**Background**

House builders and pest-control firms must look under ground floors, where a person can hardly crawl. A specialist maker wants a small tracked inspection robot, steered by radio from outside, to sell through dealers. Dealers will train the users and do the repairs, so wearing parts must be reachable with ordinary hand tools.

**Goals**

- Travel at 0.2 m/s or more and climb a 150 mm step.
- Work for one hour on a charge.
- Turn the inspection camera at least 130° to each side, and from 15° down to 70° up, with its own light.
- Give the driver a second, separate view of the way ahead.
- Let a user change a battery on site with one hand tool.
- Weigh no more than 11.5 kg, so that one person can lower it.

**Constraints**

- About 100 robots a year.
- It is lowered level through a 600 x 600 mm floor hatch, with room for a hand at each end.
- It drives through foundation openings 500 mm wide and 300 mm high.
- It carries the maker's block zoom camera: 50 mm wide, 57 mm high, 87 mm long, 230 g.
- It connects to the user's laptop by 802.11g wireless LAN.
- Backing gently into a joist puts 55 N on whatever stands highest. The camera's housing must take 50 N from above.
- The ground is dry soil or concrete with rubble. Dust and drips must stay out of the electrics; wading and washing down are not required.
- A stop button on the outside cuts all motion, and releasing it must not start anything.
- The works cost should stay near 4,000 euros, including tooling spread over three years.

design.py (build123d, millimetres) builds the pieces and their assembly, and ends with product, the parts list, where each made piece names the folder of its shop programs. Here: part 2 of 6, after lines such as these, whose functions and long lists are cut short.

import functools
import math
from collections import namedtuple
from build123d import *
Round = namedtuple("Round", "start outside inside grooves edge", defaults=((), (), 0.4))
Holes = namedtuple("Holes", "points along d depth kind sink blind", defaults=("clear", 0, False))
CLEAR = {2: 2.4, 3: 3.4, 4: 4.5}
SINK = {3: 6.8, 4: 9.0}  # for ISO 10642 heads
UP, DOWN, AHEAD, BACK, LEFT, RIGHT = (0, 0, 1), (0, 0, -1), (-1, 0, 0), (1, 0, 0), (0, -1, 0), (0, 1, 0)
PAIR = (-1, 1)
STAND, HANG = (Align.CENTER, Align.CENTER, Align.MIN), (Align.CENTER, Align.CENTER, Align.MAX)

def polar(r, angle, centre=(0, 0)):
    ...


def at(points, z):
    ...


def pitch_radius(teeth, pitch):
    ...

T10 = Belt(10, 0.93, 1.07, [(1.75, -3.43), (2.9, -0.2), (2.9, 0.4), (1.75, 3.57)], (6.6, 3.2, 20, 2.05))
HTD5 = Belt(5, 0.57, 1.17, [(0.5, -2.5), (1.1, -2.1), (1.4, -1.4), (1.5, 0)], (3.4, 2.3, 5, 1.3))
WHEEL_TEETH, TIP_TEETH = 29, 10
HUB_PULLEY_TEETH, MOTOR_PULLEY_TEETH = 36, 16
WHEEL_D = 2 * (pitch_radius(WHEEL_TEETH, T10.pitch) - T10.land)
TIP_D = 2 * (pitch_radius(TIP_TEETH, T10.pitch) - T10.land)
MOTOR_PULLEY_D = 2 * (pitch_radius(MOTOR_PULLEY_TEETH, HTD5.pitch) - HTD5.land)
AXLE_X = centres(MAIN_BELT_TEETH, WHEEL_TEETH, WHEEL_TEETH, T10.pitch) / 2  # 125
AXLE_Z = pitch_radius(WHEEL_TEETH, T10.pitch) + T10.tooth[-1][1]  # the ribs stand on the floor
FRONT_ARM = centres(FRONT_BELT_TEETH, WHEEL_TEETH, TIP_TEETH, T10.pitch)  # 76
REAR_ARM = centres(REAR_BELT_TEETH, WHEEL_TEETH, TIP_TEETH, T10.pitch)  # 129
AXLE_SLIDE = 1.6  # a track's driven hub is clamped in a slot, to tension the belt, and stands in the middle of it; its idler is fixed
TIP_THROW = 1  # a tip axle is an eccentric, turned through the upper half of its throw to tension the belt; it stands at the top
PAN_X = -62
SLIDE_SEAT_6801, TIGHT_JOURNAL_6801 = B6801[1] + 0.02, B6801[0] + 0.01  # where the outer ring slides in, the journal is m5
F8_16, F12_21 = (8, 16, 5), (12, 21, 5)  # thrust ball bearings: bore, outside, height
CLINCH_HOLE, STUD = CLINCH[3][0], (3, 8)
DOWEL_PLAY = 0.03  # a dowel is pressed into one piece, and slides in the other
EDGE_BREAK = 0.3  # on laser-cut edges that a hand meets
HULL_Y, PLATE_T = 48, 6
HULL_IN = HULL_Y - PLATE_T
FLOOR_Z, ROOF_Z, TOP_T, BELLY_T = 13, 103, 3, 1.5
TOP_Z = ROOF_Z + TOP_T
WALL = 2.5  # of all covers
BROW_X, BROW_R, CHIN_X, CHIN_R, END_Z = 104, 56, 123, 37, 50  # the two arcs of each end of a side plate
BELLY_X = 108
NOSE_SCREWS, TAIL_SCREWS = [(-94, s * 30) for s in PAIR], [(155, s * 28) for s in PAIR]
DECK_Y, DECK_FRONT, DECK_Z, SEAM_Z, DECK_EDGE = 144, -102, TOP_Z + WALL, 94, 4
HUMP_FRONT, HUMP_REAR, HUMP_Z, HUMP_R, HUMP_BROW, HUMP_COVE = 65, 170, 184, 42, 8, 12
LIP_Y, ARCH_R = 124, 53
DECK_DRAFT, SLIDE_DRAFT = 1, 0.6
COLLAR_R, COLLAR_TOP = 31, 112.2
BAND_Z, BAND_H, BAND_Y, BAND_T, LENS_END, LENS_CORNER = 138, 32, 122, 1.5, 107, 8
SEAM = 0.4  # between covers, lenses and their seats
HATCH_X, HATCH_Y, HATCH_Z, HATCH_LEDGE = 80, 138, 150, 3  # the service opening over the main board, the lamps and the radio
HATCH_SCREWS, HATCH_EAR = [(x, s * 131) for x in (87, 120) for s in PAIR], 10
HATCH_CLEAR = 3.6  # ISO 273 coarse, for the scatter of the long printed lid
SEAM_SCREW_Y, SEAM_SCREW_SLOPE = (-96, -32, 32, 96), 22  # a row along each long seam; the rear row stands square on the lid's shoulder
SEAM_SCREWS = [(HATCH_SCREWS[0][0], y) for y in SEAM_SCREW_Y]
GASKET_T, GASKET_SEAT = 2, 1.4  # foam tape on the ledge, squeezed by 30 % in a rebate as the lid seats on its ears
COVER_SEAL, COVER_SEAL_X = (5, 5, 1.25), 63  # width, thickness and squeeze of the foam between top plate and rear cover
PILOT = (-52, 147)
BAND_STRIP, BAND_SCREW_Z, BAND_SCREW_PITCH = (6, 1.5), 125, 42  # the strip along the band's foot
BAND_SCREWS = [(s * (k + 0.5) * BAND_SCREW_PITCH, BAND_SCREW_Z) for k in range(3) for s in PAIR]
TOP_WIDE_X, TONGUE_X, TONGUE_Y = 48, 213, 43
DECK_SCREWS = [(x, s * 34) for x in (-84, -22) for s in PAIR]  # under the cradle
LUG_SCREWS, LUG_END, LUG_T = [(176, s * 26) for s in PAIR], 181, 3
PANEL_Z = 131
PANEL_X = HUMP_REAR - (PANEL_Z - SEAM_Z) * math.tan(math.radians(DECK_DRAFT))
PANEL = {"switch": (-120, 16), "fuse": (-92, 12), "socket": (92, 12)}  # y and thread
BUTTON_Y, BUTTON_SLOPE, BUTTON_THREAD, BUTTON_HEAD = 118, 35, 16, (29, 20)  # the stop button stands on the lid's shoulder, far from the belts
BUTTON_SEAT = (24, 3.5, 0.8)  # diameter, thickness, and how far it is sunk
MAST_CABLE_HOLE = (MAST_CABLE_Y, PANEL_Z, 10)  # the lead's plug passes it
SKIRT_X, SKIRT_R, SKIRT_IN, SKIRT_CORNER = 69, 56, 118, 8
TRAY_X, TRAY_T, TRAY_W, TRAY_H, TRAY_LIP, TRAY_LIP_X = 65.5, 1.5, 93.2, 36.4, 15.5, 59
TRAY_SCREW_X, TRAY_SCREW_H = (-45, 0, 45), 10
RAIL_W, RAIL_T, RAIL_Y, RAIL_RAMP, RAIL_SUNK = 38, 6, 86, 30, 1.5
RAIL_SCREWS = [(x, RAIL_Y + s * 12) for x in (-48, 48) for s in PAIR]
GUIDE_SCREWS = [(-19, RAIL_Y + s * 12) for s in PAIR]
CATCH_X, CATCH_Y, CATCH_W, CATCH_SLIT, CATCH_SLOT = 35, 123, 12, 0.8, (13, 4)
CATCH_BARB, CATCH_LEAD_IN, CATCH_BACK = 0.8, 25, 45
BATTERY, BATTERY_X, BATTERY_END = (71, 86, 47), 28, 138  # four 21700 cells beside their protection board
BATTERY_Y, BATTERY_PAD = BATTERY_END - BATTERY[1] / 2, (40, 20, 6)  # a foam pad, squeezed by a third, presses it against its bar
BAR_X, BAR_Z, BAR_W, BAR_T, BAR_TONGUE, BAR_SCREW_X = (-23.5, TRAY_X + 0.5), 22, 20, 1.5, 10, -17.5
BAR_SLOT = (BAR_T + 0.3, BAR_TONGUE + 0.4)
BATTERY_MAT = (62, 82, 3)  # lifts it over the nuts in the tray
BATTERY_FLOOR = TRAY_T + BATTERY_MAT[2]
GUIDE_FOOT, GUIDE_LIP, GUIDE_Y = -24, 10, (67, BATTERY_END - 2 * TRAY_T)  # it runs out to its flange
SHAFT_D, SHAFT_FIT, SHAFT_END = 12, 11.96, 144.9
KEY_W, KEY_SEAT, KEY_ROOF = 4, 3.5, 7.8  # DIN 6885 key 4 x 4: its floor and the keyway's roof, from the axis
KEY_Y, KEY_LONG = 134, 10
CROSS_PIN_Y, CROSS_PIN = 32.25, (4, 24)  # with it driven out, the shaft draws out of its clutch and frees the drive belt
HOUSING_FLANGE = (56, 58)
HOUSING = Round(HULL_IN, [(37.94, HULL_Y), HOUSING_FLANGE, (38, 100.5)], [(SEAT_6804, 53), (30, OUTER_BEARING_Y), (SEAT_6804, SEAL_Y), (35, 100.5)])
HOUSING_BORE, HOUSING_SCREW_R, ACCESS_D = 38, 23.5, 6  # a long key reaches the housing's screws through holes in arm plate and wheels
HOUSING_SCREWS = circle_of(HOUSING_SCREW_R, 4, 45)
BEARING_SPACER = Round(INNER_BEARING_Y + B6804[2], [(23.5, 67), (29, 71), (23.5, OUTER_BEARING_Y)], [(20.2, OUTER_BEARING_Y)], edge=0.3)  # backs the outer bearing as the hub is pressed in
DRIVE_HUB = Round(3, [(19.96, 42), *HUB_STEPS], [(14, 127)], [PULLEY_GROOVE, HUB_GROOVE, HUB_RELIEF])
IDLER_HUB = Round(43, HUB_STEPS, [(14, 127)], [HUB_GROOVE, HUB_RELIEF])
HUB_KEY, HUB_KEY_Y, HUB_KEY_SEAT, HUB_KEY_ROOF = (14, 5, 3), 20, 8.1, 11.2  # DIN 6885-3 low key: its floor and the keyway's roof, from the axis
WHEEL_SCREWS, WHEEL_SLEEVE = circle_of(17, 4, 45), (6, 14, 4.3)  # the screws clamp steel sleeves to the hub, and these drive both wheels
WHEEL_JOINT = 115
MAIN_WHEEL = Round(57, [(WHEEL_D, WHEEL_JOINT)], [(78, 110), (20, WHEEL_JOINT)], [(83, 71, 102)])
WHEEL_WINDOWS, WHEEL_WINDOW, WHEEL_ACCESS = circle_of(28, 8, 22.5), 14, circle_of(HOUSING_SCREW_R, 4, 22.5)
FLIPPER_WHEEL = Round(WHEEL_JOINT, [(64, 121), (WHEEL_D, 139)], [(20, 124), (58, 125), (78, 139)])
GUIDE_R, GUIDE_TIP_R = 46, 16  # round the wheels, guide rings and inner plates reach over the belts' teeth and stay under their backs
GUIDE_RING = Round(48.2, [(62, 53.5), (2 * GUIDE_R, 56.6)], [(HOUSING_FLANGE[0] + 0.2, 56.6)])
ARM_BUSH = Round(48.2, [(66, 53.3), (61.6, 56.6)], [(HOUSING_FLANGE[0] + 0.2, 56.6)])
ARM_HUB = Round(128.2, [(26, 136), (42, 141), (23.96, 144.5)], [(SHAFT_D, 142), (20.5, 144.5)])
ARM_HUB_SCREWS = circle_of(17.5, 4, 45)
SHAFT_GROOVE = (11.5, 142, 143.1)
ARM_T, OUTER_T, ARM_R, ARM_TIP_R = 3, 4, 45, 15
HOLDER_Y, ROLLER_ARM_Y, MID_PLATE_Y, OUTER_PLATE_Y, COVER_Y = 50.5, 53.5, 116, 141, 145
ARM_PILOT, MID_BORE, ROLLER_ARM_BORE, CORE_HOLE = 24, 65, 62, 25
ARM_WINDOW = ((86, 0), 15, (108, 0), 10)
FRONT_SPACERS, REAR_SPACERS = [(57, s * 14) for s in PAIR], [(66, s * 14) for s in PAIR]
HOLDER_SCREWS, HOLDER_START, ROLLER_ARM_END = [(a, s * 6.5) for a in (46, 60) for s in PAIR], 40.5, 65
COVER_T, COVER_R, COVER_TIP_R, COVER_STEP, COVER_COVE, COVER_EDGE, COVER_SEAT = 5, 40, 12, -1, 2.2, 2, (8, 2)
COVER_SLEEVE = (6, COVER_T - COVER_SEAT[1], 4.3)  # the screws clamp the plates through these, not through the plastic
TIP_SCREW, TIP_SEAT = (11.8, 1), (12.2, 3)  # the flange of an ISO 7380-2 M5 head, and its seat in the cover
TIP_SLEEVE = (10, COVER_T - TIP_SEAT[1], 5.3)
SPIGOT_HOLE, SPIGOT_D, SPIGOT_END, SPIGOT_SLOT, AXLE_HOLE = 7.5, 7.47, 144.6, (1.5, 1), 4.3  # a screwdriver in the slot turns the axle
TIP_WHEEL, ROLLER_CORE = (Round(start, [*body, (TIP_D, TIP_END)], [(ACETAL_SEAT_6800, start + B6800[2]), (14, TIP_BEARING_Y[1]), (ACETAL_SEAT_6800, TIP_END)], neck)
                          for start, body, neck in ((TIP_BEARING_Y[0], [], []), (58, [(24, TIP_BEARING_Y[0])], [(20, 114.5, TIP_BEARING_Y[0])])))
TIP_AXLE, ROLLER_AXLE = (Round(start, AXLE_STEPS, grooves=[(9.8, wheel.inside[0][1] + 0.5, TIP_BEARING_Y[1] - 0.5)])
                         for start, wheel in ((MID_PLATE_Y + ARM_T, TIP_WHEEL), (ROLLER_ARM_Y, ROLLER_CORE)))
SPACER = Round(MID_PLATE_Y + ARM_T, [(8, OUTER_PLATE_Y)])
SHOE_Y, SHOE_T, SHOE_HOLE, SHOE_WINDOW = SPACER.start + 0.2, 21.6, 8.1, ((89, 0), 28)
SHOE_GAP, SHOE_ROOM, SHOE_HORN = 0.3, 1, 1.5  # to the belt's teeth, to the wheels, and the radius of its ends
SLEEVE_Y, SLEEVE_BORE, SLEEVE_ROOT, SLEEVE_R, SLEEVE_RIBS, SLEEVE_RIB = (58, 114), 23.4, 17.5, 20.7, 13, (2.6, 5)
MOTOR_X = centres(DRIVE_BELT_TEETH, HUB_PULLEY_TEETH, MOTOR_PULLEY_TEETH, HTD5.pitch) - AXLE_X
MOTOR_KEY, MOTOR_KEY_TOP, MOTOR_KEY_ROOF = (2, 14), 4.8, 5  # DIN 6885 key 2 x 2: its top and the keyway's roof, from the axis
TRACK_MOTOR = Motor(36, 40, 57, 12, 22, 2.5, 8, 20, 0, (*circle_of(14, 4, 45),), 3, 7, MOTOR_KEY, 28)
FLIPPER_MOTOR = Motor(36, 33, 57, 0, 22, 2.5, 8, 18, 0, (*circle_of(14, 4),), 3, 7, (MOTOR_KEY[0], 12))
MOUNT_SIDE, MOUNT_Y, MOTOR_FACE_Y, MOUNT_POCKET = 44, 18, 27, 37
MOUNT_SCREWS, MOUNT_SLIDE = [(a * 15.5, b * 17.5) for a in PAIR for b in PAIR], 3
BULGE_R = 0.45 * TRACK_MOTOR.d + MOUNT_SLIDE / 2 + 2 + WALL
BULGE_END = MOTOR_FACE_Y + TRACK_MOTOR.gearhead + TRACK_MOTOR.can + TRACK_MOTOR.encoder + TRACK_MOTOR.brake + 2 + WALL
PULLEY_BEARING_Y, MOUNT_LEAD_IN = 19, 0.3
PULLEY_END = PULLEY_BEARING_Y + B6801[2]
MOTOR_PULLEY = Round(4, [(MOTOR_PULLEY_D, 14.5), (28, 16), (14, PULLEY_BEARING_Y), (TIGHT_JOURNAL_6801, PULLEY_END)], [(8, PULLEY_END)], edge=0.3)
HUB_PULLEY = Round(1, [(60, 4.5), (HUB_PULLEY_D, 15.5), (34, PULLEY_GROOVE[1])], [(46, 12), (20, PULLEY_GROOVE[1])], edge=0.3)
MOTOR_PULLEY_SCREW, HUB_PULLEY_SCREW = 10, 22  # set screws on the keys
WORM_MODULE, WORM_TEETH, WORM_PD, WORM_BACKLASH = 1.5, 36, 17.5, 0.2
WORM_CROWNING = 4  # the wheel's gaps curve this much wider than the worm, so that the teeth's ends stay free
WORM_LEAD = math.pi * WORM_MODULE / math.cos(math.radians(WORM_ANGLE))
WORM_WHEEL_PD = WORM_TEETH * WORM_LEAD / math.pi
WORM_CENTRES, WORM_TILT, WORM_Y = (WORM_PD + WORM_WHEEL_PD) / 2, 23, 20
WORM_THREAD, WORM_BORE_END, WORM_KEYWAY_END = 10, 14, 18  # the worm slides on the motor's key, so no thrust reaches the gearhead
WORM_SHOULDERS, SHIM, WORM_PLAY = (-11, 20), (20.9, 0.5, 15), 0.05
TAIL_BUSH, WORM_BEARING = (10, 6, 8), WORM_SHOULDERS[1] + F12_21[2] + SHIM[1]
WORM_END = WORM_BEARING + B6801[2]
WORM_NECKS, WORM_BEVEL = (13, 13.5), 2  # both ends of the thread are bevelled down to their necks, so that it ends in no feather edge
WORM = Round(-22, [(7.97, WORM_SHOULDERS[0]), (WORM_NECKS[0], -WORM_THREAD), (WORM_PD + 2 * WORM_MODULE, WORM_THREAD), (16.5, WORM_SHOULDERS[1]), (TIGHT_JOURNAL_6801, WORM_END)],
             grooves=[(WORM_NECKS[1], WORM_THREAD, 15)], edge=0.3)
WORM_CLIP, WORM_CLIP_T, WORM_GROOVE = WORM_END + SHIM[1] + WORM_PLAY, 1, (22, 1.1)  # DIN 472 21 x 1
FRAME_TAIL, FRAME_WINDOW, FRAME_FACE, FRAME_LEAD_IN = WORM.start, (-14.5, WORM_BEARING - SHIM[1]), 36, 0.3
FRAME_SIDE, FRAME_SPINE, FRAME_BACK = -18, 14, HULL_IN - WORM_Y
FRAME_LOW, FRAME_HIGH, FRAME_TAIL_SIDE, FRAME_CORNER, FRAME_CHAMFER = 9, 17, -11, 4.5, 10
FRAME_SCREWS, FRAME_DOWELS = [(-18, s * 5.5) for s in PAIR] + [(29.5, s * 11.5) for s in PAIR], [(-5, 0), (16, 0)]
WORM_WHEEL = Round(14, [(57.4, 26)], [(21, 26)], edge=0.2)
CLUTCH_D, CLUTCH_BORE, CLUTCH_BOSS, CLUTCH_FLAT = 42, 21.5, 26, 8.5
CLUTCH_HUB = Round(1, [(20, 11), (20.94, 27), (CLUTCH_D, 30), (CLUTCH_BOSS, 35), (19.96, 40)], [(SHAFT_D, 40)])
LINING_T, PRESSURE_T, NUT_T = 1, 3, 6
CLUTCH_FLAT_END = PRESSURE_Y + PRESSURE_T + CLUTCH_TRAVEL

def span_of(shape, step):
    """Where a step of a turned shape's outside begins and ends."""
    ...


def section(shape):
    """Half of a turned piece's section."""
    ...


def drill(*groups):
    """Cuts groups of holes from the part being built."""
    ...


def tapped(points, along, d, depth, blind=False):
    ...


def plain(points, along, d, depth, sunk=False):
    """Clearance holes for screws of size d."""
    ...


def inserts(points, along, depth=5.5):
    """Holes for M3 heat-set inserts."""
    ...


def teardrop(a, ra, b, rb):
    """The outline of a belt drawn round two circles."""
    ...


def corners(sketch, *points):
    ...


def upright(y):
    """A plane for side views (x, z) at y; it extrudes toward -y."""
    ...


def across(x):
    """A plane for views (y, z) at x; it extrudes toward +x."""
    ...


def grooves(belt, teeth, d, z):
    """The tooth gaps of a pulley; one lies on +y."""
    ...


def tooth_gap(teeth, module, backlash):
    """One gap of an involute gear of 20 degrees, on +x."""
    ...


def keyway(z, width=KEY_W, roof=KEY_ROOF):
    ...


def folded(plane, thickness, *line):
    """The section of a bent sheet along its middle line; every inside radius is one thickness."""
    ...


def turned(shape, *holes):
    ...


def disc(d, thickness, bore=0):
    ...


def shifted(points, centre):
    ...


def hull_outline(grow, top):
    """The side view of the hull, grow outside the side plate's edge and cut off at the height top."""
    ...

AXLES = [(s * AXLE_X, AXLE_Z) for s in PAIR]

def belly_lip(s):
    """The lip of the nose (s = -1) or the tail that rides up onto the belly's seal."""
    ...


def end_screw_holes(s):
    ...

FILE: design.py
def tail_outline(grow):
    with BuildSketch() as sketch:
        with Locations((BELLY_X - 20 * (grow == 0), FLOOR_Z - grow)):
            Rectangle(CHIN_X + CHIN_R + grow - BELLY_X + 20 * (grow == 0), ROOF_Z - FLOOR_Z + grow, align=Align.MIN)
        fillet(corners(sketch, (200, 0)), CHIN_R + grow)
    return sketch.sketch


def make_tail():
    with BuildPart() as tail:
        extrude(Plane.XZ * tail_outline(WALL), HULL_Y, both=True)
        extrude(Plane.XZ * tail_outline(0), HULL_Y - WALL, both=True, mode=Mode.SUBTRACT)
        extrude(Plane.XZ * hull_outline(0, 200), HULL_Y + 1, both=True, mode=Mode.SUBTRACT)
        with Locations(*[(x + 1, y, ROOF_Z) for x, y in TAIL_SCREWS]):
            Box(11, 9, 8, align=HANG)
        add(belly_lip(1))
        drill(end_screw_holes(1), inserts(at(TAIL_SCREWS, ROOF_Z), DOWN))
    return max(tail.solids(), key=lambda s: s.volume)


DECK_LOW, DECK_SLOPE = SEAM_Z - 10, math.tan(math.radians(DECK_DRAFT))


def lean(start, inward, wall, z):
    """A point on a wall of the deck, which leans inward by the mould's draft."""
    return start + inward * (wall + (z - SEAM_Z) * DECK_SLOPE), z


def deck_profile(wall):
    deck, top = DECK_Z - wall, HUMP_Z - wall
    points = [lean(HUMP_REAR, -1, wall, top), lean(HUMP_FRONT, 1, wall, top), lean(HUMP_FRONT, 1, wall, deck), lean(DECK_FRONT, 1, wall, deck)]
    with BuildSketch(Plane.XZ) as side:
        Polygon(lean(DECK_FRONT, 1, wall, DECK_LOW), lean(HUMP_REAR, -1, wall, DECK_LOW), *points, align=None)
        for point, radius in zip(points, (HUMP_R - wall, HUMP_BROW - wall, HUMP_COVE + wall, max(DECK_EDGE + 0.5 - wall, 1))):
            fillet(corners(side, point), radius)
    return side.sketch


def deck_body(wall):
    """The deck with the rear cover, wall inside their skin."""
    with BuildPart() as body:
        extrude(deck_profile(wall), DECK_Y + 1, both=True)
        with BuildSketch(Plane.YZ):
            Polygon(*[lean(s * DECK_Y, -s, wall, z) for s, z in ((-1, DECK_LOW), (1, DECK_LOW), (1, HUMP_Z + 1), (-1, HUMP_Z + 1))], align=None)
        extrude(amount=HUMP_REAR + 1, both=True, mode=Mode.INTERSECT)
        flanks = [f for f in body.faces() if abs(f.normal_at().Y) > 0.9]
        fillet([e for f in flanks for e in f.edges() if e.center().Z > DECK_LOW + 1], DECK_EDGE - wall)
    return body.part


def hatch(inset, depth):
    """The service opening, inset from its edge, down to depth under the skin."""
    with BuildPart() as room:
        with BuildSketch(across(HATCH_X + inset)):
            Polygon(*[(s * (HATCH_Y - inset - (HUMP_Z - z) * DECK_SLOPE), z) for s, z in ((-1, HATCH_Z + inset), (1, HATCH_Z + inset), (1, HUMP_Z + 2), (-1, HUMP_Z + 2))], align=None)
        extrude(amount=HUMP_REAR - HATCH_X)
        extrude(deck_profile(depth), DECK_Y, both=True, mode=Mode.SUBTRACT)
    return room.part


def hatch_room():
    """The lid's seat, and the window in the ledge under it, which leaves an ear for each screw."""
    with BuildPart() as room:
        add(hatch(HATCH_LEDGE, WALL + HATCH_LEDGE))
        with Locations(*[(x, y + math.copysign(HATCH_EAR / 2, y), HUMP_Z) for x, y in HATCH_SCREWS]):
            Box(HATCH_EAR, 2 * HATCH_EAR, 20, mode=Mode.SUBTRACT)
        with Locations(*[(x - HATCH_EAR / 2, y, HUMP_Z) for x, y in SEAM_SCREWS]):
            Box(2 * HATCH_EAR, HATCH_EAR, 20, mode=Mode.SUBTRACT)
        with BuildSketch(across(HUMP_REAR)):
            with Locations(*[(y, HATCH_Z) for y in SEAM_SCREW_Y]):
                Trapezoid(HATCH_EAR + 1, HATCH_EAR + 2, 87, align=(Align.CENTER, Align.MIN))
        extrude(amount=-2 * HATCH_EAR, mode=Mode.SUBTRACT)
        add(hatch(0, WALL))
    return room.part


def hatch_rim(thickness):
    """A layer on the ledge round the service opening."""
    with BuildPart() as rim:
        add(hatch(SEAM, WALL))
        add(hatch(HATCH_LEDGE, WALL + 1), mode=Mode.SUBTRACT)
        extrude(deck_profile(WALL - thickness), DECK_Y, both=True, mode=Mode.INTERSECT)
    return rim.part


SHOULDER_AT = lean(HUMP_REAR, -1, HUMP_R, HUMP_Z - HUMP_R)  # the centre of the rear cover's large arc
BUTTON = Location((SHOULDER_AT[0], BUTTON_Y, SHOULDER_AT[1]), (0, 90 - BUTTON_SLOPE, 0)) * Pos(0, 0, HUMP_R - BUTTON_SEAT[2])
SHOULDER_IN = (-math.cos(math.radians(SEAM_SCREW_SLOPE)), 0, -math.sin(math.radians(SEAM_SCREW_SLOPE)))


def hatch_screws(depth):
    """The lid's screws on its flat top and on its shoulder, depth under the skin, each with the way that they go in."""
    x, z = polar(HUMP_R - depth, SEAM_SCREW_SLOPE, SHOULDER_AT)
    return (at(HATCH_SCREWS + SEAM_SCREWS, HUMP_Z - depth), DOWN), ([(x, y, z) for y in SEAM_SCREW_Y], SHOULDER_IN)


HATCH_HOLES = [plain(points, along, 3, WALL + 1, True)._replace(d=HATCH_CLEAR) for points, along in hatch_screws(0)]
HATCH_INSERTS = [inserts(points, along, HATCH_LEDGE) for points, along in hatch_screws(WALL)]


def make_service_lid():
    with BuildPart() as lid:
        add(hatch(SEAM, WALL))
        extrude(deck_profile(0), DECK_Y, both=True, mode=Mode.INTERSECT)
        add(hatch_rim(GASKET_SEAT), mode=Mode.SUBTRACT)
        with Locations(BUTTON):
            Cylinder(BUTTON_SEAT[0] / 2, BUTTON_SEAT[1], align=HANG)
            Cylinder(BUTTON_SEAT[0] / 2, WALL, align=STAND, mode=Mode.SUBTRACT)
            Cylinder(BUTTON_THREAD / 2 + 0.25, BUTTON_SEAT[1], align=HANG, mode=Mode.SUBTRACT)
        drill(*HATCH_HOLES)
    return lid.part


def make_cover_seal():
    width, thickness, squeeze = COVER_SEAL
    rear, side = (lean(start, -1, WALL, TOP_Z)[0] + squeeze for start in (HUMP_REAR, DECK_Y))
    with BuildPart() as seal:
        with BuildSketch() as flat:
            with Locations((COVER_SEAL_X, 0)):
                Rectangle(rear - COVER_SEAL_X, 2 * side, align=(Align.MIN, Align.CENTER))
                Rectangle(rear - COVER_SEAL_X - width, 2 * (side - width), align=(Align.MIN, Align.CENTER), mode=Mode.SUBTRACT)
            fillet(flat.vertices().group_by(Axis.X)[-1], DECK_EDGE - WALL + squeeze)
        extrude(amount=thickness)
    return seal.part


def corner_plan(inset, start, end):
    """The plan of the left front corner of the rear cover, from its skin to inset, between y = -start and x = end."""
    with BuildSketch() as sketch:
        for depth, mode in ((0, Mode.ADD), (inset, Mode.SUBTRACT)):
            with BuildSketch(mode=mode) as block:
                with Locations((HUMP_FRONT + depth, depth - DECK_Y)):
                    Rectangle(end - HUMP_FRONT, DECK_Y - start, align=Align.MIN)
                if depth < DECK_EDGE:
                    fillet(corners(block, (HUMP_FRONT, -DECK_Y)), DECK_EDGE - depth)
    return sketch.sketch


def make_lamp_lens():
    with BuildPart() as lens:
        extrude(Plane.XY.offset(BAND_Z) * corner_plan(BAND_T, BAND_Y, LENS_END), BAND_H / 2, both=True)
        with BuildSketch(Plane.XZ):
            with Locations((LENS_END, BAND_Z)):
                RectangleRounded(80, BAND_H, LENS_CORNER, align=(Align.MAX, Align.CENTER))
        extrude(amount=DECK_Y + 1, mode=Mode.INTERSECT)
    return lens.part


DECK_HOLES = [
    plain(at(DECK_SCREWS, DECK_Z), DOWN, 3, WALL, True),
    plain(at(LUG_SCREWS, TOP_Z + LUG_T), DOWN, 3, LUG_T),
    *HATCH_INSERTS,
    Holes([(HUMP_FRONT + BAND_T, *PILOT)], BACK, 4, WALL),
    plain([(HUMP_FRONT + BAND_T, *p) for p in BAND_SCREWS], BACK, 2, WALL),
    Holes([(PANEL_X, *MAST_CABLE_HOLE[:2])], AHEAD, MAST_CABLE_HOLE[2], WALL),
    *[Holes([(PANEL_X, y, PANEL_Z)], AHEAD, thread + 0.5, WALL) for y, thread in PANEL.values()],
]


def deck_fittings():
    """The labyrinth collar round the pan spindle, not yet bored, and the lug that rests on the top plate's tongue."""
    with BuildPart() as fittings:
        with Locations((PAN_X, 0, DECK_Z - 1)):
            Cone(COLLAR_R + 2.2, COLLAR_R + 2, COLLAR_TOP - DECK_Z + 1, align=STAND)
        with Locations((HUMP_REAR - 1, 0, TOP_Z)):
            Box(LUG_END - HUMP_REAR + 1, 2 * LUG_SCREWS[1][1] + 14, LUG_T, align=(Align.MIN, Align.CENTER, Align.MIN))
    return fittings.part


def under_deck():
    """What lies under the deck's lower edge: arches over the flippers, an opening in front over the tracks and one behind over the tongue."""
    with BuildPart() as room:
        with BuildSketch(Plane.XZ):
            Polygon((-120, 70), (190, 70), (190, ROOF_Z), (AXLE_X - 18, ROOF_Z), (AXLE_X - 22, SEAM_Z), (-120, SEAM_Z), align=None)
            with Locations(*AXLES):
                Circle(ARCH_R)
        extrude(amount=DECK_Y + 10, both=True)
        for x, width in ((DECK_FRONT, 2 * LIP_Y), (HUMP_REAR, 2 * TONGUE_Y + 5)):
            with BuildSketch(across(x)):
                with Locations((0, TOP_Z)):
                    Trapezoid(width + 2, 20, 87, align=(Align.CENTER, Align.MAX))
            extrude(amount=6, both=True)
    return room.part


def flared(end, half):
    """From x = end forward, widening by the draft of the mould's slide."""
    front = HUMP_FRONT - 5
    mouth = half + (end - front) * math.tan(math.radians(SLIDE_DRAFT))
    with BuildSketch(Plane.XZ) as sketch:
        Polygon((front, BAND_Z - mouth), (end, BAND_Z - half), (end, BAND_Z + half), (front, BAND_Z + mouth), align=None)
    return sketch.sketch


def lens_seats():
    """The recess for the band and the two lamp lenses, and the lamps' windows in it."""
    face, end, side, rim = HUMP_FRONT + BAND_T, LENS_END + SEAM, DECK_Y - BAND_T, 3
    outline, nose = flared(end, BAND_H / 2 + SEAM / 2), side - (end - face) * math.tan(math.radians(SLIDE_DRAFT))
    with BuildPart() as seats:
        extrude(outline, DECK_Y + 5, both=True)
        fillet(seats.edges().filter_by(Axis.Y).group_by(Axis.X)[-1], LENS_CORNER)
        with BuildSketch(Plane.XY.offset(BAND_Z)) as plan:
            Polygon((face, -nose), (end, -side), (end, side), (face, nose), align=None)
            fillet(plan.vertices().group_by(Axis.X)[0], DECK_EDGE - BAND_T)
        extrude(amount=BAND_H, both=True, mode=Mode.SUBTRACT)
        for s in PAIR:
            extrude(Pos(0, s * (BAND_Y + rim), 0) * flared(LENS_END - 5, BAND_H / 2 - rim), DECK_Y + 5 - BAND_Y - rim, (0, s, 0))
    return seats.part


def deck_moulding():
    with BuildPart() as hatch_ledge:
        with Locations((HATCH_X - 2, 0, HATCH_Z - 2)):
            Box(HUMP_REAR - HATCH_X + 10, 2 * DECK_Y, HUMP_Z - HATCH_Z + 10, align=(Align.MIN, Align.CENTER, Align.MIN))
        extrude(deck_profile(WALL + HATCH_LEDGE), DECK_Y + 1, both=True, mode=Mode.SUBTRACT)
    with BuildPart() as deck:
        add(deck_body(0))
        for room in (deck_body(WALL) - hatch_ledge.part, hatch_room(), under_deck(), lens_seats()):
            add(room, mode=Mode.SUBTRACT)
        add(deck_fittings())
        with Locations((PAN_X, 0, TOP_Z)):
            Cone(COLLAR_R + 0.2, COLLAR_R, COLLAR_TOP - TOP_Z, align=STAND, mode=Mode.SUBTRACT)
    return deck.part


def make_deck():
    with BuildPart() as deck:
        add(deck_moulding())
        drill(*[holes._replace(points=[Vector(p) - Vector(holes.along) for p in holes.points], depth=holes.depth + 2) for holes in DECK_HOLES[3:]], *DECK_HOLES[:3])
    return deck.part


def make_band():
    with BuildPart() as band:
        with BuildSketch():
            Rectangle(2 * (BAND_Y - SEAM), BAND_H)
            with Locations((PILOT[0], PILOT[1] - BAND_Z)):
                Circle(1.55, mode=Mode.SUBTRACT)
            with Locations(*shifted(BAND_SCREWS, (0, -BAND_Z))):
                Circle(CLEAR[2] / 2, mode=Mode.SUBTRACT)
        extrude(amount=BAND_T)
    return band.part


def band_strip_blank():
    with BuildSketch() as sketch:
        RectangleRounded(2 * (BAND_Y - SEAM), BAND_STRIP[0], 1)
        with Locations(*shifted(BAND_SCREWS, (0, -BAND_SCREW_Z))):
            Circle(CLEAR[2] / 2, mode=Mode.SUBTRACT)
    return sketch.sketch


def make_band_strip():
    with BuildPart() as strip:
        extrude(band_strip_blank(), BAND_STRIP[1], UP)
        chamfer(strip.faces().sort_by(Axis.Z)[0].outer_wire().edges(), EDGE_BREAK)
    return strip.part


# ---- Side bays

def skirt_outline(wall):
    with BuildSketch() as sketch:
        with BuildLine():
            top, low = SEAM_Z - 0.6 - wall, FLOOR_Z - WALL + wall
            for s in PAIR:
                horn = (s * (AXLE_X - math.sqrt((SKIRT_R + wall) ** 2 - (top - AXLE_Z) ** 2)), top)
                waist = (s * (SKIRT_X - wall), AXLE_Z)
                RadiusArc(waist, horn, s * (SKIRT_R + wall))
                Polyline(waist, (waist[0], low), (0, low))
                Line(horn, (0, top))
        make_face()
        fillet(corners(sketch, (-SKIRT_X, 0), (SKIRT_X, 0)), SKIRT_CORNER if wall == 0 else WALL)
        if wall == 0:
            fillet(corners(sketch, (-100, SEAM_Z), (100, SEAM_Z)), 0.8)
    return sketch.sketch


def skirt_catch():
    """A tongue under the lower tray's floor, with a barb for its slot."""
    crest, lead_in = CATCH_Y - CATCH_BARB / math.tan(math.radians(CATCH_BACK)), math.tan(math.radians(CATCH_LEAD_IN))
    ramp, root = crest - 0.5, DECK_Y - WALL
    line = (-WALL, SKIRT_IN), (CATCH_BARB - (ramp - SKIRT_IN) * lead_in, SKIRT_IN), (CATCH_BARB, ramp), (CATCH_BARB, crest), (0, CATCH_Y), (0, root), (-WALL, root)
    with BuildPart() as catch:
        with BuildSketch(Plane.YZ):
            Polygon(*shifted(line, (FLOOR_Z - AXLE_Z, 0)), align=None)
        extrude(amount=CATCH_W / 2, both=True)
    return catch.part


def make_skirt():
    with BuildPart() as skirt:
        extrude(Plane.XY.offset(SKIRT_IN) * skirt_outline(0), DECK_Y - SKIRT_IN, UP)
        chamfer(skirt.faces().sort_by(Axis.Z)[-1].edges(), 0.7)
        extrude(Plane.XY.offset(SKIRT_IN) * skirt_outline(WALL), DECK_Y - SKIRT_IN - WALL, UP, mode=Mode.SUBTRACT)
        with Locations((MOTOR_X, AXLE_Z, BULGE_END)):  # a bulge over the track motor's brake
            Cylinder(BULGE_R, BULGE_END - DECK_Y + 1, align=HANG)
        chamfer(skirt.faces().sort_by(Axis.Z)[-1].edges(), 2)
        with Locations((MOTOR_X, AXLE_Z, BULGE_END - WALL)):
            Cylinder(BULGE_R - WALL, BULGE_END - DECK_Y + 1, align=HANG, mode=Mode.SUBTRACT)
        with Locations((0, 2 * AXLE_Z - FLOOR_Z + 0.3, SKIRT_IN + 2)):  # a rib over the upper tray
            Box(2, 5, DECK_Y - SKIRT_IN - 3, align=(Align.CENTER, Align.MIN, Align.MIN))
        with Locations(*[(s * CATCH_X, FLOOR_Z, SKIRT_IN) for s in PAIR]):
            Box(CATCH_W + 2 * CATCH_SLIT, 3 * WALL, DECK_Y - WALL - SKIRT_IN, align=STAND, mode=Mode.SUBTRACT)
        with Locations(*[Location((s * CATCH_X, AXLE_Z), turn) for s in PAIR for turn in (0, 180)]):
            add(skirt_catch())
    return skirt.part


def in_tray(points, z):
    """Points given by x and the distance from the centre plane, in a tray, which runs outward along -y."""
    return [(x, HULL_Y - y, z) for x, y in points]


RAIL_NUTS = Holes(in_tray(RAIL_SCREWS, TRAY_T), DOWN, CLINCH_HOLE, TRAY_T)
CATCH_SLOTS = in_tray([(s * CATCH_X, CATCH_Y - CATCH_SLOT[1] / 2) for s in PAIR], 0)
TRAY_HOLES = plain(in_tray(GUIDE_SCREWS, 0), UP, 3, TRAY_T)
BAR_Y = HULL_Y - BATTERY_END
BAR_SLOT_Y = BAR_Y - BAR_T + BAR_SLOT[0] / 2


def make_tray():
    mid = TRAY_T / 2
    with BuildPart() as tray:
        extrude(folded(upright(-2 * TRAY_T), TRAY_T, (mid - TRAY_X, TRAY_H), (mid - TRAY_X, mid), (TRAY_X - mid, mid), (TRAY_X - mid, TRAY_H)), TRAY_W - 2 * TRAY_T, LEFT)
        extrude(folded(across(0), TRAY_T, (-10, mid), (-mid, mid), (-mid, TRAY_LIP)), TRAY_LIP_X, both=True)
        with Locations(*[(s * (TRAY_X - mid), 0, 2 * TRAY_T) for s in PAIR]):  # the walls reach to the side plate
            Box(TRAY_T, 2 * TRAY_T, TRAY_H - 2 * TRAY_T, align=(Align.CENTER, Align.MAX, Align.MIN))
        with Locations(*CATCH_SLOTS):
            Box(*CATCH_SLOT, TRAY_T, align=STAND, mode=Mode.SUBTRACT)
        with Locations((TRAY_X - mid, BAR_SLOT_Y, BAR_Z)):
            Box(TRAY_T, *BAR_SLOT, mode=Mode.SUBTRACT)
        drill(RAIL_NUTS, TRAY_HOLES, plain([(x, 0, TRAY_SCREW_H) for x in TRAY_SCREW_X], LEFT, 3, TRAY_T))
    return tray.part


GUIDE_WALL, GUIDE_TOP = BATTERY_X - BATTERY[0] / 2 - 0.6 - TRAY_T / 2, BATTERY_FLOOR + BATTERY[2] + 0.6 + TRAY_T / 2
GUIDE_NUTS = Holes(in_tray(GUIDE_SCREWS, 2 * TRAY_T), DOWN, CLINCH_HOLE, TRAY_T)
BAR_NUT = Holes([(BAR_SCREW_X, BAR_Y + TRAY_T, BAR_Z)], LEFT, CLINCH_HOLE, TRAY_T)


def make_battery_guide():
    line = (GUIDE_FOOT, 1.5 * TRAY_T), (GUIDE_WALL, 1.5 * TRAY_T), (GUIDE_WALL, GUIDE_TOP), (GUIDE_LIP, GUIDE_TOP)
    with BuildPart() as guide:
        extrude(folded(upright(HULL_Y - GUIDE_Y[0]), TRAY_T, *line), GUIDE_Y[1] - GUIDE_Y[0], LEFT)
        flange = BAR_Y + TRAY_T / 2
        extrude(folded(Plane.XY.offset(BAR_Z), TRAY_T, (GUIDE_WALL, flange + 3 * TRAY_T), (GUIDE_WALL, flange), (BAR_X[0], flange)), BAR_W / 2, both=True)
        drill(GUIDE_NUTS, BAR_NUT)
    return guide.part


def make_battery_bar():
    start, end = BAR_X
    with BuildPart() as bar:
        with BuildSketch():
            with Locations((start, 0)):
                RectangleRounded(TRAY_X - TRAY_T - 0.5 - start, BAR_W, 2, align=(Align.MIN, Align.CENTER))
                RectangleRounded(end - start, BAR_TONGUE, 0.5, align=(Align.MIN, Align.CENTER))
            with Locations((BAR_SCREW_X, 0)):
                Circle(CLEAR[3] / 2, mode=Mode.SUBTRACT)
        extrude(amount=BAR_T)
    return bar.part


def make_battery_pad():
    with BuildPart() as pad:
        with BuildSketch():
            RectangleRounded(*BATTERY_PAD[:2], 3)
        extrude(amount=BATTERY_PAD[2])
    return pad.part


def make_battery_mat():
    with BuildPart() as mat:
        with BuildSketch():
            with Locations((BATTERY_X, HULL_Y - BATTERY_Y)):
                RectangleRounded(*BATTERY_MAT[:2], 3)
            with Locations(*in_tray(RAIL_SCREWS, 0)):
                Circle(4.5, mode=Mode.SUBTRACT)
        extrude(amount=BATTERY_MAT[2])
    return mat.part


RAIL_HOLES = Holes(in_tray(RAIL_SCREWS + GUIDE_SCREWS, -RAIL_T), UP, CLEAR[3], RAIL_T, "clear", SINK[3] + 2 * RAIL_SUNK)


def make_slide_rail():
    run = RAIL_T * math.tan(math.radians(RAIL_RAMP))
    with BuildPart() as rail:
        with BuildSketch(upright(HULL_Y - RAIL_Y)):
            Polygon((-TRAY_X, 0), (run - TRAY_X, -RAIL_T), (TRAY_X - run, -RAIL_T), (TRAY_X, 0), align=None)
        extrude(amount=RAIL_W / 2, both=True)
        drill(RAIL_HOLES)
    return rail.part


# ---- Axles and wheels

HUB_TAPS = tapped(at(WHEEL_SCREWS, 110), DOWN, 4, 8)
MAIN_WEB, FLIPPER_WEB = MAIN_WHEEL.inside[0][1], FLIPPER_WHEEL.inside[0][1]
MAIN_WHEEL_HOLES = [Holes(at(points, WHEEL_JOINT), DOWN, d, WHEEL_JOINT - MAIN_WEB) for points, d in ((WHEEL_SCREWS, WHEEL_SLEEVE[0]), (WHEEL_WINDOWS, WHEEL_WINDOW))]
FLIPPER_WHEEL_HOLES = [Holes(at(points, FLIPPER_WEB), DOWN, d, FLIPPER_WEB - WHEEL_JOINT) for points, d in ((WHEEL_SCREWS, WHEEL_SLEEVE[0]), (WHEEL_ACCESS, ACCESS_D))]
ARM_HUB_TAPS = tapped(at(ARM_HUB_SCREWS, OUTER_PLATE_Y), DOWN, 3, 5)


def end_taps(shape, d=4, depth=8):
    return [tapped([(0, 0, shape.start)], UP, d, depth, True), tapped([(0, 0, shape.outside[-1][1])], DOWN, d, depth, True)]


def make_bearing_housing():
    with BuildPart() as housing:
        revolve(section(HOUSING), Axis.Z)
        with BuildSketch(Plane.XY.offset(HULL_Y)):  # slots, to tension the main belt
            with Locations(*HOUSING_SCREWS):
                SlotCenterToCenter(AXLE_SLIDE, CLEAR[4])
        extrude(amount=HOUSING_FLANGE[1] - HULL_Y, mode=Mode.SUBTRACT)
    return housing.part


def make_bearing_spacer():
    return turned(BEARING_SPACER)


def make_idler_hub():
    return turned(IDLER_HUB, HUB_TAPS)


def make_drive_hub():
    with BuildPart() as hub:
        revolve(section(DRIVE_HUB), Axis.Z)
        with BuildSketch(across(HUB_KEY_SEAT)):  # seat of the pulley's key
            with Locations((0, HUB_KEY_Y)):
                SlotOverall(*HUB_KEY[:2], 90)
        extrude(amount=HUB_KEY[2], mode=Mode.SUBTRACT)
        drill(HUB_TAPS)
    return hub.part


def toothed(shape, step, belt, teeth, *holes):
    """A pulley, with its teeth on one step of a turned shape."""
    z0, z1 = span_of(shape, step)
    with BuildPart() as wheel:
        revolve(section(shape), Axis.Z)
        extrude(grooves(belt, teeth, shape.outside[step][0], z0), z1 - z0, UP, clean=False, mode=Mode.SUBTRACT)
        drill(*holes)
    return wheel.part


def make_main_wheel():
    return toothed(MAIN_WHEEL, 0, T10, WHEEL_TEETH, *MAIN_WHEEL_HOLES)


def make_flipper_wheel():
    return toothed(FLIPPER_WHEEL, 1, T10, WHEEL_TEETH, *FLIPPER_WHEEL_HOLES)


def make_guide_ring():
    return turned(GUIDE_RING)


def make_arm_bush():
    return turned(ARM_BUSH)


FLIPPER_SHAFT = Round(-SHAFT_END, [(SHAFT_FIT, SHAFT_END)], grooves=[SHAFT_GROOVE, (SHAFT_GROOVE[0], -SHAFT_GROOVE[2], -SHAFT_GROOVE[1])])
KEYSEAT = KEY_LONG + KEY_W  # the square-ended key lies between its round ends


def cross_hole(d):
    return Holes([(d / 2, 0, CROSS_PIN_Y)], AHEAD, CROSS_PIN[0], d)


def make_flipper_shaft():
    with BuildPart() as shaft:
        revolve(section(FLIPPER_SHAFT), Axis.Z)
        with BuildSketch(across(KEY_SEAT)):
            with Locations(*[(0, s * KEY_Y) for s in PAIR]):
                SlotOverall(KEYSEAT, KEY_W, 90)
        extrude(amount=SHAFT_D, mode=Mode.SUBTRACT)
        drill(cross_hole(SHAFT_D), *end_taps(FLIPPER_SHAFT))
    return shaft.part


def make_arm_hub():
    with BuildPart() as hub:
        revolve(section(ARM_HUB), Axis.Z)
        extrude(keyway(ARM_HUB.start), 20, UP, mode=Mode.SUBTRACT)
        drill(ARM_HUB_TAPS)
    return hub.part


# ---- Flippers; x runs along the arm

ROLLER_ARM_TAPS = tapped(at(HOLDER_SCREWS, ARM_T), DOWN, 3, ARM_T)
HOLDER_HOLES = [plain(at(HOLDER_SCREWS, 0), UP, 3, ARM_T, True), Holes([(FRONT_ARM, 0, 0)], UP, AXLE_HOLE, ARM_T)]
FRONT_INNER_HOLES = [plain(at(FRONT_SPACERS, 0), UP, 4, ARM_T, True)]
REAR_INNER_HOLES = [plain(at(REAR_SPACERS, 0), UP, 4, ARM_T, True), Holes([(REAR_ARM, 0, 0)], UP, AXLE_HOLE, ARM_T)]
SPIGOT_TAP = tapped([(-TIP_THROW, 0, SPIGOT_END)], DOWN, 5, 9, True)


def outer_holes(length):
    """The pilot for the hub, the hub's screws, and the seat of the tip axle's spigot."""
    return [Holes([(0, 0, OUTER_T)], DOWN, ARM_PILOT, OUTER_T, "ream"), plain(at(ARM_HUB_SCREWS, OUTER_T), DOWN, 3, OUTER_T, True),
            Holes([(length, 0, OUTER_T)], DOWN, SPIGOT_HOLE, OUTER_T, "ream")]


def outer_blank(length, spacers):
    """An outer plate before its pilot is reamed, with the holes under its cover that lead to the housing's screws."""
    with BuildSketch() as sketch:
        add(teardrop((0, 0), ARM_R, (length, 0), ARM_TIP_R))
        Circle((ARM_PILOT - 0.5) / 2, mode=Mode.SUBTRACT)
        with Locations(*spacers):
            Circle(CLEAR[4] / 2, mode=Mode.SUBTRACT)
        with PolarLocations(HOUSING_SCREW_R, 4):
            Circle(ACCESS_D / 2, mode=Mode.SUBTRACT)
    return sketch.sketch


def inner_blank(length):
    """An inner plate. Along the belt's runs it stands no higher than the outer one; the front one passes round the roller's core."""
    with BuildSketch() as sketch:
        add(teardrop((0, 0), ARM_R, (length, 0), ARM_TIP_R))
        Circle(GUIDE_R)
        Circle(MID_BORE / 2, mode=Mode.SUBTRACT)
        if length == FRONT_ARM:
            with Locations((length, 0)):
                Circle(GUIDE_TIP_R)
                Circle(CORE_HOLE / 2, mode=Mode.SUBTRACT)
        else:
            add(teardrop(*ARM_WINDOW), mode=Mode.SUBTRACT)
    return sketch.sketch


def arm_plate(blank, thickness, *holes):
    with BuildPart() as plate:
        extrude(blank, thickness, UP)
        drill(*holes)
    return plate.part


def make_front_arm_plate():
    return arm_plate(outer_blank(FRONT_ARM, FRONT_SPACERS), OUTER_T, *outer_holes(FRONT_ARM))


def make_rear_arm_plate():
    return arm_plate(outer_blank(REAR_ARM, REAR_SPACERS), OUTER_T, *outer_holes(REAR_ARM))


def make_front_inner_plate():
    return arm_plate(inner_blank(FRONT_ARM), ARM_T, *FRONT_INNER_HOLES)


def make_rear_inner_plate():
    return arm_plate(inner_blank(REAR_ARM), ARM_T, *REAR_INNER_HOLES)


def shoe_outline(length):
    """What the belt's teeth and both wheels leave free, at any setting of the eccentric."""
    hub, tip = (pitch_radius(teeth, T10.pitch) + T10.tooth[0][1] - SHOE_GAP for teeth in (WHEEL_TEETH, TIP_TEETH))
    with BuildSketch() as sketch:
        add(teardrop((0, 0), hub, (length, 0), tip - TIP_THROW))
        Circle(WHEEL_D / 2 + SHOE_ROOM, mode=Mode.SUBTRACT)
        with Locations((length, 0)):
            Circle(TIP_D / 2 + TIP_THROW + SHOE_ROOM, mode=Mode.SUBTRACT)
        fillet(sketch.vertices().filter_by(lambda v: abs(v.Y) > 1), SHOE_HORN)
    return sketch.sketch


FRONT_SHOE_HOLES = [Holes(at(FRONT_SPACERS, SHOE_T), DOWN, SHOE_HOLE, SHOE_T)]
REAR_SHOE_HOLES = [Holes(at(REAR_SPACERS, SHOE_T), DOWN, SHOE_HOLE, SHOE_T), Holes(at(SHOE_WINDOW[:1], SHOE_T), DOWN, SHOE_WINDOW[1], SHOE_T)]

def make_front_shoe():
    return arm_plate(shoe_outline(FRONT_ARM), SHOE_T, *FRONT_SHOE_HOLES)


def make_rear_shoe():
    return arm_plate(shoe_outline(REAR_ARM), SHOE_T, *REAR_SHOE_HOLES)


def roller_arm_blank():
    with BuildSketch() as sketch:
        Circle(GUIDE_R)
        RectangleRounded(ROLLER_ARM_END, 2 * ARM_TIP_R, 2, align=(Align.MIN, Align.CENTER))
        fillet(corners(sketch, *[(GUIDE_R - 3, s * ARM_TIP_R) for s in PAIR]), 8)
        Circle(ROLLER_ARM_BORE / 2, mode=Mode.SUBTRACT)
    return sketch.sketch


def make_roller_arm():
    return arm_plate(roller_arm_blank(), ARM_T, ROLLER_ARM_TAPS)


def roller_holder_blank():
    with BuildSketch() as sketch:
        with Locations((HOLDER_START, 0)):
            RectangleRounded(FRONT_ARM - HOLDER_START + 2, 2 * ARM_TIP_R, 2, align=(Align.MIN, Align.CENTER))
        with Locations((FRONT_ARM, 0)):
            Rectangle(10, 40, align=(Align.MIN, Align.CENTER), mode=Mode.SUBTRACT)
            Circle(ARM_TIP_R)
    return sketch.sketch


def make_roller_holder():
    return arm_plate(roller_holder_blank(), ARM_T, *HOLDER_HOLES)


def cover_outline(length, hand):
    """A disc, and a tail along the upper half of the arm that ends in an eye; hand is the side of y that is up."""
    with BuildSketch() as sketch:
        add(teardrop((0, 0), COVER_R, (length, 0), COVER_TIP_R))
        with Locations((0, hand * (COVER_STEP - 30))):
            Rectangle(400, 60, mode=Mode.SUBTRACT)
        Circle(COVER_R)
        with Locations((length, 0)):
            Circle(COVER_TIP_R)
        fillet(corners(sketch, (COVER_R, hand * COVER_STEP), (length - COVER_TIP_R, hand * COVER_STEP)), COVER_COVE)
    return sketch.sketch


def cover_screws(length, hand):
    """Its small screws: one in the upper spacer and, in front, one in the shaft's end."""
    front = length == FRONT_ARM
    return [(FRONT_SPACERS if front else REAR_SPACERS)[hand > 0]] + [(0, 0)] * front


def cover_holes(length, hand):
    """Seats for the heads of its screws, and holes for their sleeves."""
    small, tip = at(cover_screws(length, hand), COVER_T), [(length, 0, COVER_T)]
    return Holes(small, DOWN, *COVER_SEAT), Holes(small, DOWN, COVER_SLEEVE[0] + 0.1, COVER_T), Holes(tip, DOWN, *TIP_SEAT), Holes(tip, DOWN, TIP_SLEEVE[0] + 0.1, COVER_T)


def cover(length, hand):
    with BuildPart() as part:
        extrude(cover_outline(length, hand), COVER_T, UP)
        fillet(part.faces().sort_by(Axis.Z)[-1].edges(), COVER_EDGE)
        drill(*cover_holes(length, hand))
    return part.part


def make_front_left_cover():
    return cover(FRONT_ARM, -1)


def make_front_right_cover():
    return cover(FRONT_ARM, 1)


def make_rear_left_cover():
    return cover(REAR_ARM, 1)


def make_rear_right_cover():
    return cover(REAR_ARM, -1)


def make_arm_spacer():
    return turned(SPACER, *end_taps(SPACER))


def inner_tap(shape):
    """The thread in a tip axle's inner end, in line with its spigot."""
    return tapped([(-TIP_THROW, 0, shape.start)], UP, 4, 8, True)


def eccentric_axle(shape):
    with BuildPart() as axle:
        revolve(section(shape._replace(outside=shape.outside[:-1])), Axis.Z)
        with Locations((-TIP_THROW, 0, OUTER_PLATE_Y)):
            Cylinder(SPIGOT_D / 2, SPIGOT_END - OUTER_PLATE_Y, align=STAND)
        chamfer(axle.edges().group_by(Axis.Z)[-1], shape.edge)
        with Locations((-TIP_THROW, 0, SPIGOT_END)):
            Box(2 * SPIGOT_D, *SPIGOT_SLOT, align=HANG, mode=Mode.SUBTRACT)
        drill(SPIGOT_TAP, inner_tap(shape))
    return axle.part


def make_tip_axle():
    return eccentric_axle(TIP_AXLE)


def make_roller_axle():
    return eccentric_axle(ROLLER_AXLE)


def make_tip_wheel():
    return toothed(TIP_WHEEL, 0, T10, TIP_TEETH)


def make_roller_core():
    return toothed(ROLLER_CORE, 1, T10, TIP_TEETH)


def make_roller_sleeve():
    crest, foot = SLEEVE_RIB
    with BuildPart() as sleeve:
        with BuildSketch(Plane.XY.offset(SLEEVE_Y[0])):
            Circle(SLEEVE_ROOT)
            with PolarLocations(0, SLEEVE_RIBS):
                Polygon((SLEEVE_ROOT - 0.5, -foot / 2), (SLEEVE_R, -crest / 2), (SLEEVE_R, crest / 2), (SLEEVE_ROOT - 0.5, foot / 2), align=None)
            Circle(SLEEVE_BORE / 2, mode=Mode.SUBTRACT)
        extrude(amount=SLEEVE_Y[1] - SLEEVE_Y[0])
    return sleeve.part


# ---- Track drive

MOUNT_HOLES = plain(at(TRACK_MOTOR.screws, MOTOR_FACE_Y), DOWN, 3, MOTOR_FACE_Y - MOUNT_Y)
MOUNT_TAPS = tapped(at(MOUNT_SCREWS, HULL_IN), DOWN, 3, 7, True)
MOUNT_BORES = [(MOUNT_POCKET, MOTOR_FACE_Y), (TRACK_MOTOR.boss + 0.1, PULLEY_END), (SLIDE_SEAT_6801, MOUNT_Y)]  # diameter and floor
MOTOR_PULLEY_TAP = tapped([(MOTOR_PULLEY_D / 2, 0, MOTOR_PULLEY_SCREW)], AHEAD, 3, MOTOR_PULLEY_D / 2 - 3)
HUB_PULLEY_TAP = tapped([(17, 0, HUB_PULLEY_SCREW)], AHEAD, 4, 8)


def make_motor_mount():
    with BuildPart() as mount:
        with BuildSketch(Plane.XY.offset(MOUNT_Y)):
            RectangleRounded(MOUNT_SIDE, MOUNT_SIDE, 3)
        extrude(amount=HULL_IN - MOUNT_Y)
        drill(*[Holes([(0, 0, HULL_IN)], DOWN, d, HULL_IN - floor) for d, floor in MOUNT_BORES], MOUNT_HOLES, MOUNT_TAPS)
        drill(Holes([(0, 0, MOUNT_Y)], UP, SLIDE_SEAT_6801, 1, sink=SLIDE_SEAT_6801 + 2 * MOUNT_LEAD_IN))
    return mount.part


def make_motor_pulley():
    with BuildPart() as pulley:
        add(toothed(MOTOR_PULLEY, 0, HTD5, MOTOR_PULLEY_TEETH, MOTOR_PULLEY_TAP))
        extrude(keyway(MOTOR_PULLEY.start, MOTOR_KEY[0], MOTOR_KEY_ROOF), 30, UP, clean=False, mode=Mode.SUBTRACT)
    return pulley.part


def make_hub_pulley():
    with BuildPart() as pulley:
        add(toothed(HUB_PULLEY, 1, HTD5, HUB_PULLEY_TEETH, HUB_PULLEY_TAP))
        extrude(keyway(HUB_PULLEY.start, HUB_KEY[1], HUB_KEY_ROOF), 30, UP, clean=False, mode=Mode.SUBTRACT)
    return pulley.part


# ---- Flipper drive. The frame's z runs along the worm, its x toward the side plate, its -y toward the wheel

FRAME_BORES = [(FLIPPER_MOTOR.boss + 0.1, FRAME_FACE - FLIPPER_MOTOR.boss_h - 0.2), (SLIDE_SEAT_6801, FRAME_WINDOW[1] - 1),
               (F8_16[1] + 0.5, WORM_SHOULDERS[0] - F8_16[2]), (TAIL_BUSH[0], FRAME_TAIL)]  # diameter and floor
FRAME_MOUTHS = [(FRAME_BORES[0][0], FRAME_FACE), (SLIDE_SEAT_6801, FRAME_BORES[0][1])]  # the pilot's and the seat's, each with its lead-in
FRAME_MOTOR_SCREWS = FLIPPER_MOTOR.screws[1:]  # the spine stands in front of the fourth
FRAME_MOTOR_HOLES = plain(at(FRAME_MOTOR_SCREWS, FRAME_FACE), DOWN, 3, FRAME_FACE - FRAME_WINDOW[1])
FRAME_TAPS = tapped([(FRAME_BACK, w, u) for u, w in FRAME_SCREWS], AHEAD, 4, 7, True)
FRAME_DOWEL_HOLES = Holes([(FRAME_BACK, w, u) for u, w in FRAME_DOWELS], AHEAD, 4 + DOWEL_PLAY, FRAME_BACK - FRAME_SPINE, "ream")
WORM_RUN_OUT = Holes([(WORM.outside[3][0] / 2, 0, WORM_KEYWAY_END)], AHEAD, 2.5, WORM.outside[3][0] / 2 - 2)  # the keyway's cutter ends in it
WORM_BEVELS = [((d / 2, s * WORM_THREAD), (WORM_PD / 2 + WORM_MODULE, s * (WORM_THREAD - WORM_BEVEL))) for d, s in zip(WORM_NECKS, PAIR)]  # radius and z of foot and crest
WORM_BORE = Holes([(0, 0, WORM_END)], DOWN, FLIPPER_MOTOR.shaft, WORM_END - WORM_BORE_END, "ream", 0, True)


def frame_plan():
    """The worm frame along its y: the tail wall, the spine and the motor wall."""
    a, b = FRAME_WINDOW
    with BuildSketch() as sketch:
        Polygon((FRAME_BACK, FRAME_TAIL), (FRAME_BACK, FRAME_FACE), (FRAME_SIDE, FRAME_FACE), (FRAME_SIDE, b), (FRAME_SPINE, b),
                (FRAME_SPINE, a), (FRAME_TAIL_SIDE, a), (FRAME_TAIL_SIDE, FRAME_TAIL), align=None)
        fillet(corners(sketch, (FRAME_SPINE, a), (FRAME_SPINE, b)), FRAME_CORNER)
    return sketch.sketch


def make_worm_frame():
    with BuildPart() as frame:
        extrude(Plane.XZ * frame_plan(), FRAME_HIGH, both=True)
        chamfer(frame.edges().filter_by(Axis.Z).group_by(Axis.X)[0], FRAME_CHAMFER)  # room for the pan gear
        with Locations(*[(0, s * (FRAME_LOW + 10), FRAME_WINDOW[1]) for s in PAIR]):
            Box(60, 20, 60, align=HANG, mode=Mode.SUBTRACT)
        drill(*[Holes([(0, 0, FRAME_FACE)], DOWN, d, FRAME_FACE - floor) for d, floor in FRAME_BORES])
        drill(*[Holes([(0, 0, z)], DOWN, d, 1, sink=d + 2 * FRAME_LEAD_IN) for d, z in FRAME_MOUTHS])
        drill(Holes([(0, 0, WORM_CLIP + WORM_CLIP_T)], DOWN, *WORM_GROOVE))
        drill(FRAME_MOTOR_HOLES, FRAME_TAPS, FRAME_DOWEL_HOLES)
    return frame.part


def make_worm():
    root, tip = WORM_PD / 2 - 1.25 * WORM_MODULE, WORM_PD / 2 + WORM_MODULE + 0.2
    turns = 5
    start = -turns * WORM_LEAD / 2
    with BuildSketch(Plane.XZ) as gap:
        Polygon(*[(r, start + s * (WORM_LEAD / 4 + (r - WORM_PD / 2) * math.tan(math.radians(20)))) for r, s in ((root, -1), (tip, -1), (tip, 1), (root, 1))], align=None)
    with BuildPart() as turn:
        sweep(gap.sketch, Edge.make_helix(WORM_LEAD, WORM_LEAD, WORM_PD / 2, (0, 0, start)), is_frenet=True)
    with BuildPart() as worm:
        revolve(section(WORM), Axis.Z)
        with BuildSketch(Plane.XZ):
            for foot, crest in WORM_BEVELS:
                Polygon(foot, crest, (crest[0] + 1, crest[1]), (crest[0] + 1, foot[1]), align=None)
        revolve(axis=Axis.Z, mode=Mode.SUBTRACT)
        for k in range(turns):
            with Locations(Location((0, 0, k * WORM_LEAD), 90)):  # a gap faces the wheel at z = 0
                add(turn.part, mode=Mode.SUBTRACT)
        drill(WORM_BORE, WORM_RUN_OUT)
        extrude(keyway(WORM_KEYWAY_END, MOTOR_KEY[0], MOTOR_KEY_ROOF), WORM_END - WORM_KEYWAY_END, UP, mode=Mode.SUBTRACT)
    return worm.part


def make_worm_wheel():
    """A stock wheel. Its rim is hollowed round the worm, and each gap curves round it at the lead angle of its root; a tooth lies on +x."""
    lead_angle = math.degrees(math.atan(WORM_LEAD / math.pi / (WORM_PD - 2.5 * WORM_MODULE)))
    with BuildPart() as gap:
        revolve(tooth_gap(WORM_TEETH, WORM_WHEEL_PD / WORM_TEETH, WORM_BACKLASH), Axis((WORM_CENTRES + WORM_CROWNING, 0, 0), RIGHT))
    with BuildPart() as wheel:
        revolve(section(WORM_WHEEL), Axis.Z)
        with Locations((0, 0, WORM_Y)):
            Torus(WORM_CENTRES, WORM_PD / 2 - WORM_MODULE, mode=Mode.SUBTRACT)
        for k in range(WORM_TEETH):
            with Locations(Location((0, 0, WORM_Y), 360 * (k + 0.5) / WORM_TEETH) * Rot(-lead_angle, 0, 0)):
                add(gap.part, clean=False, mode=Mode.SUBTRACT)
    return wheel.part


def make_clutch_hub():
    with BuildPart() as hub:
        revolve(section(CLUTCH_HUB), Axis.Z)
        with PolarLocations(CLUTCH_FLAT, 2):  # flats that drive the pressure plate
            Box(5, 20, CLUTCH_FLAT_END, align=(Align.MIN, Align.CENTER, Align.MIN), mode=Mode.SUBTRACT)
        drill(cross_hole(CLUTCH_BOSS))
    return hub.part


def make_friction_lining():
    return disc(CLUTCH_D, LINING_T, CLUTCH_BORE)
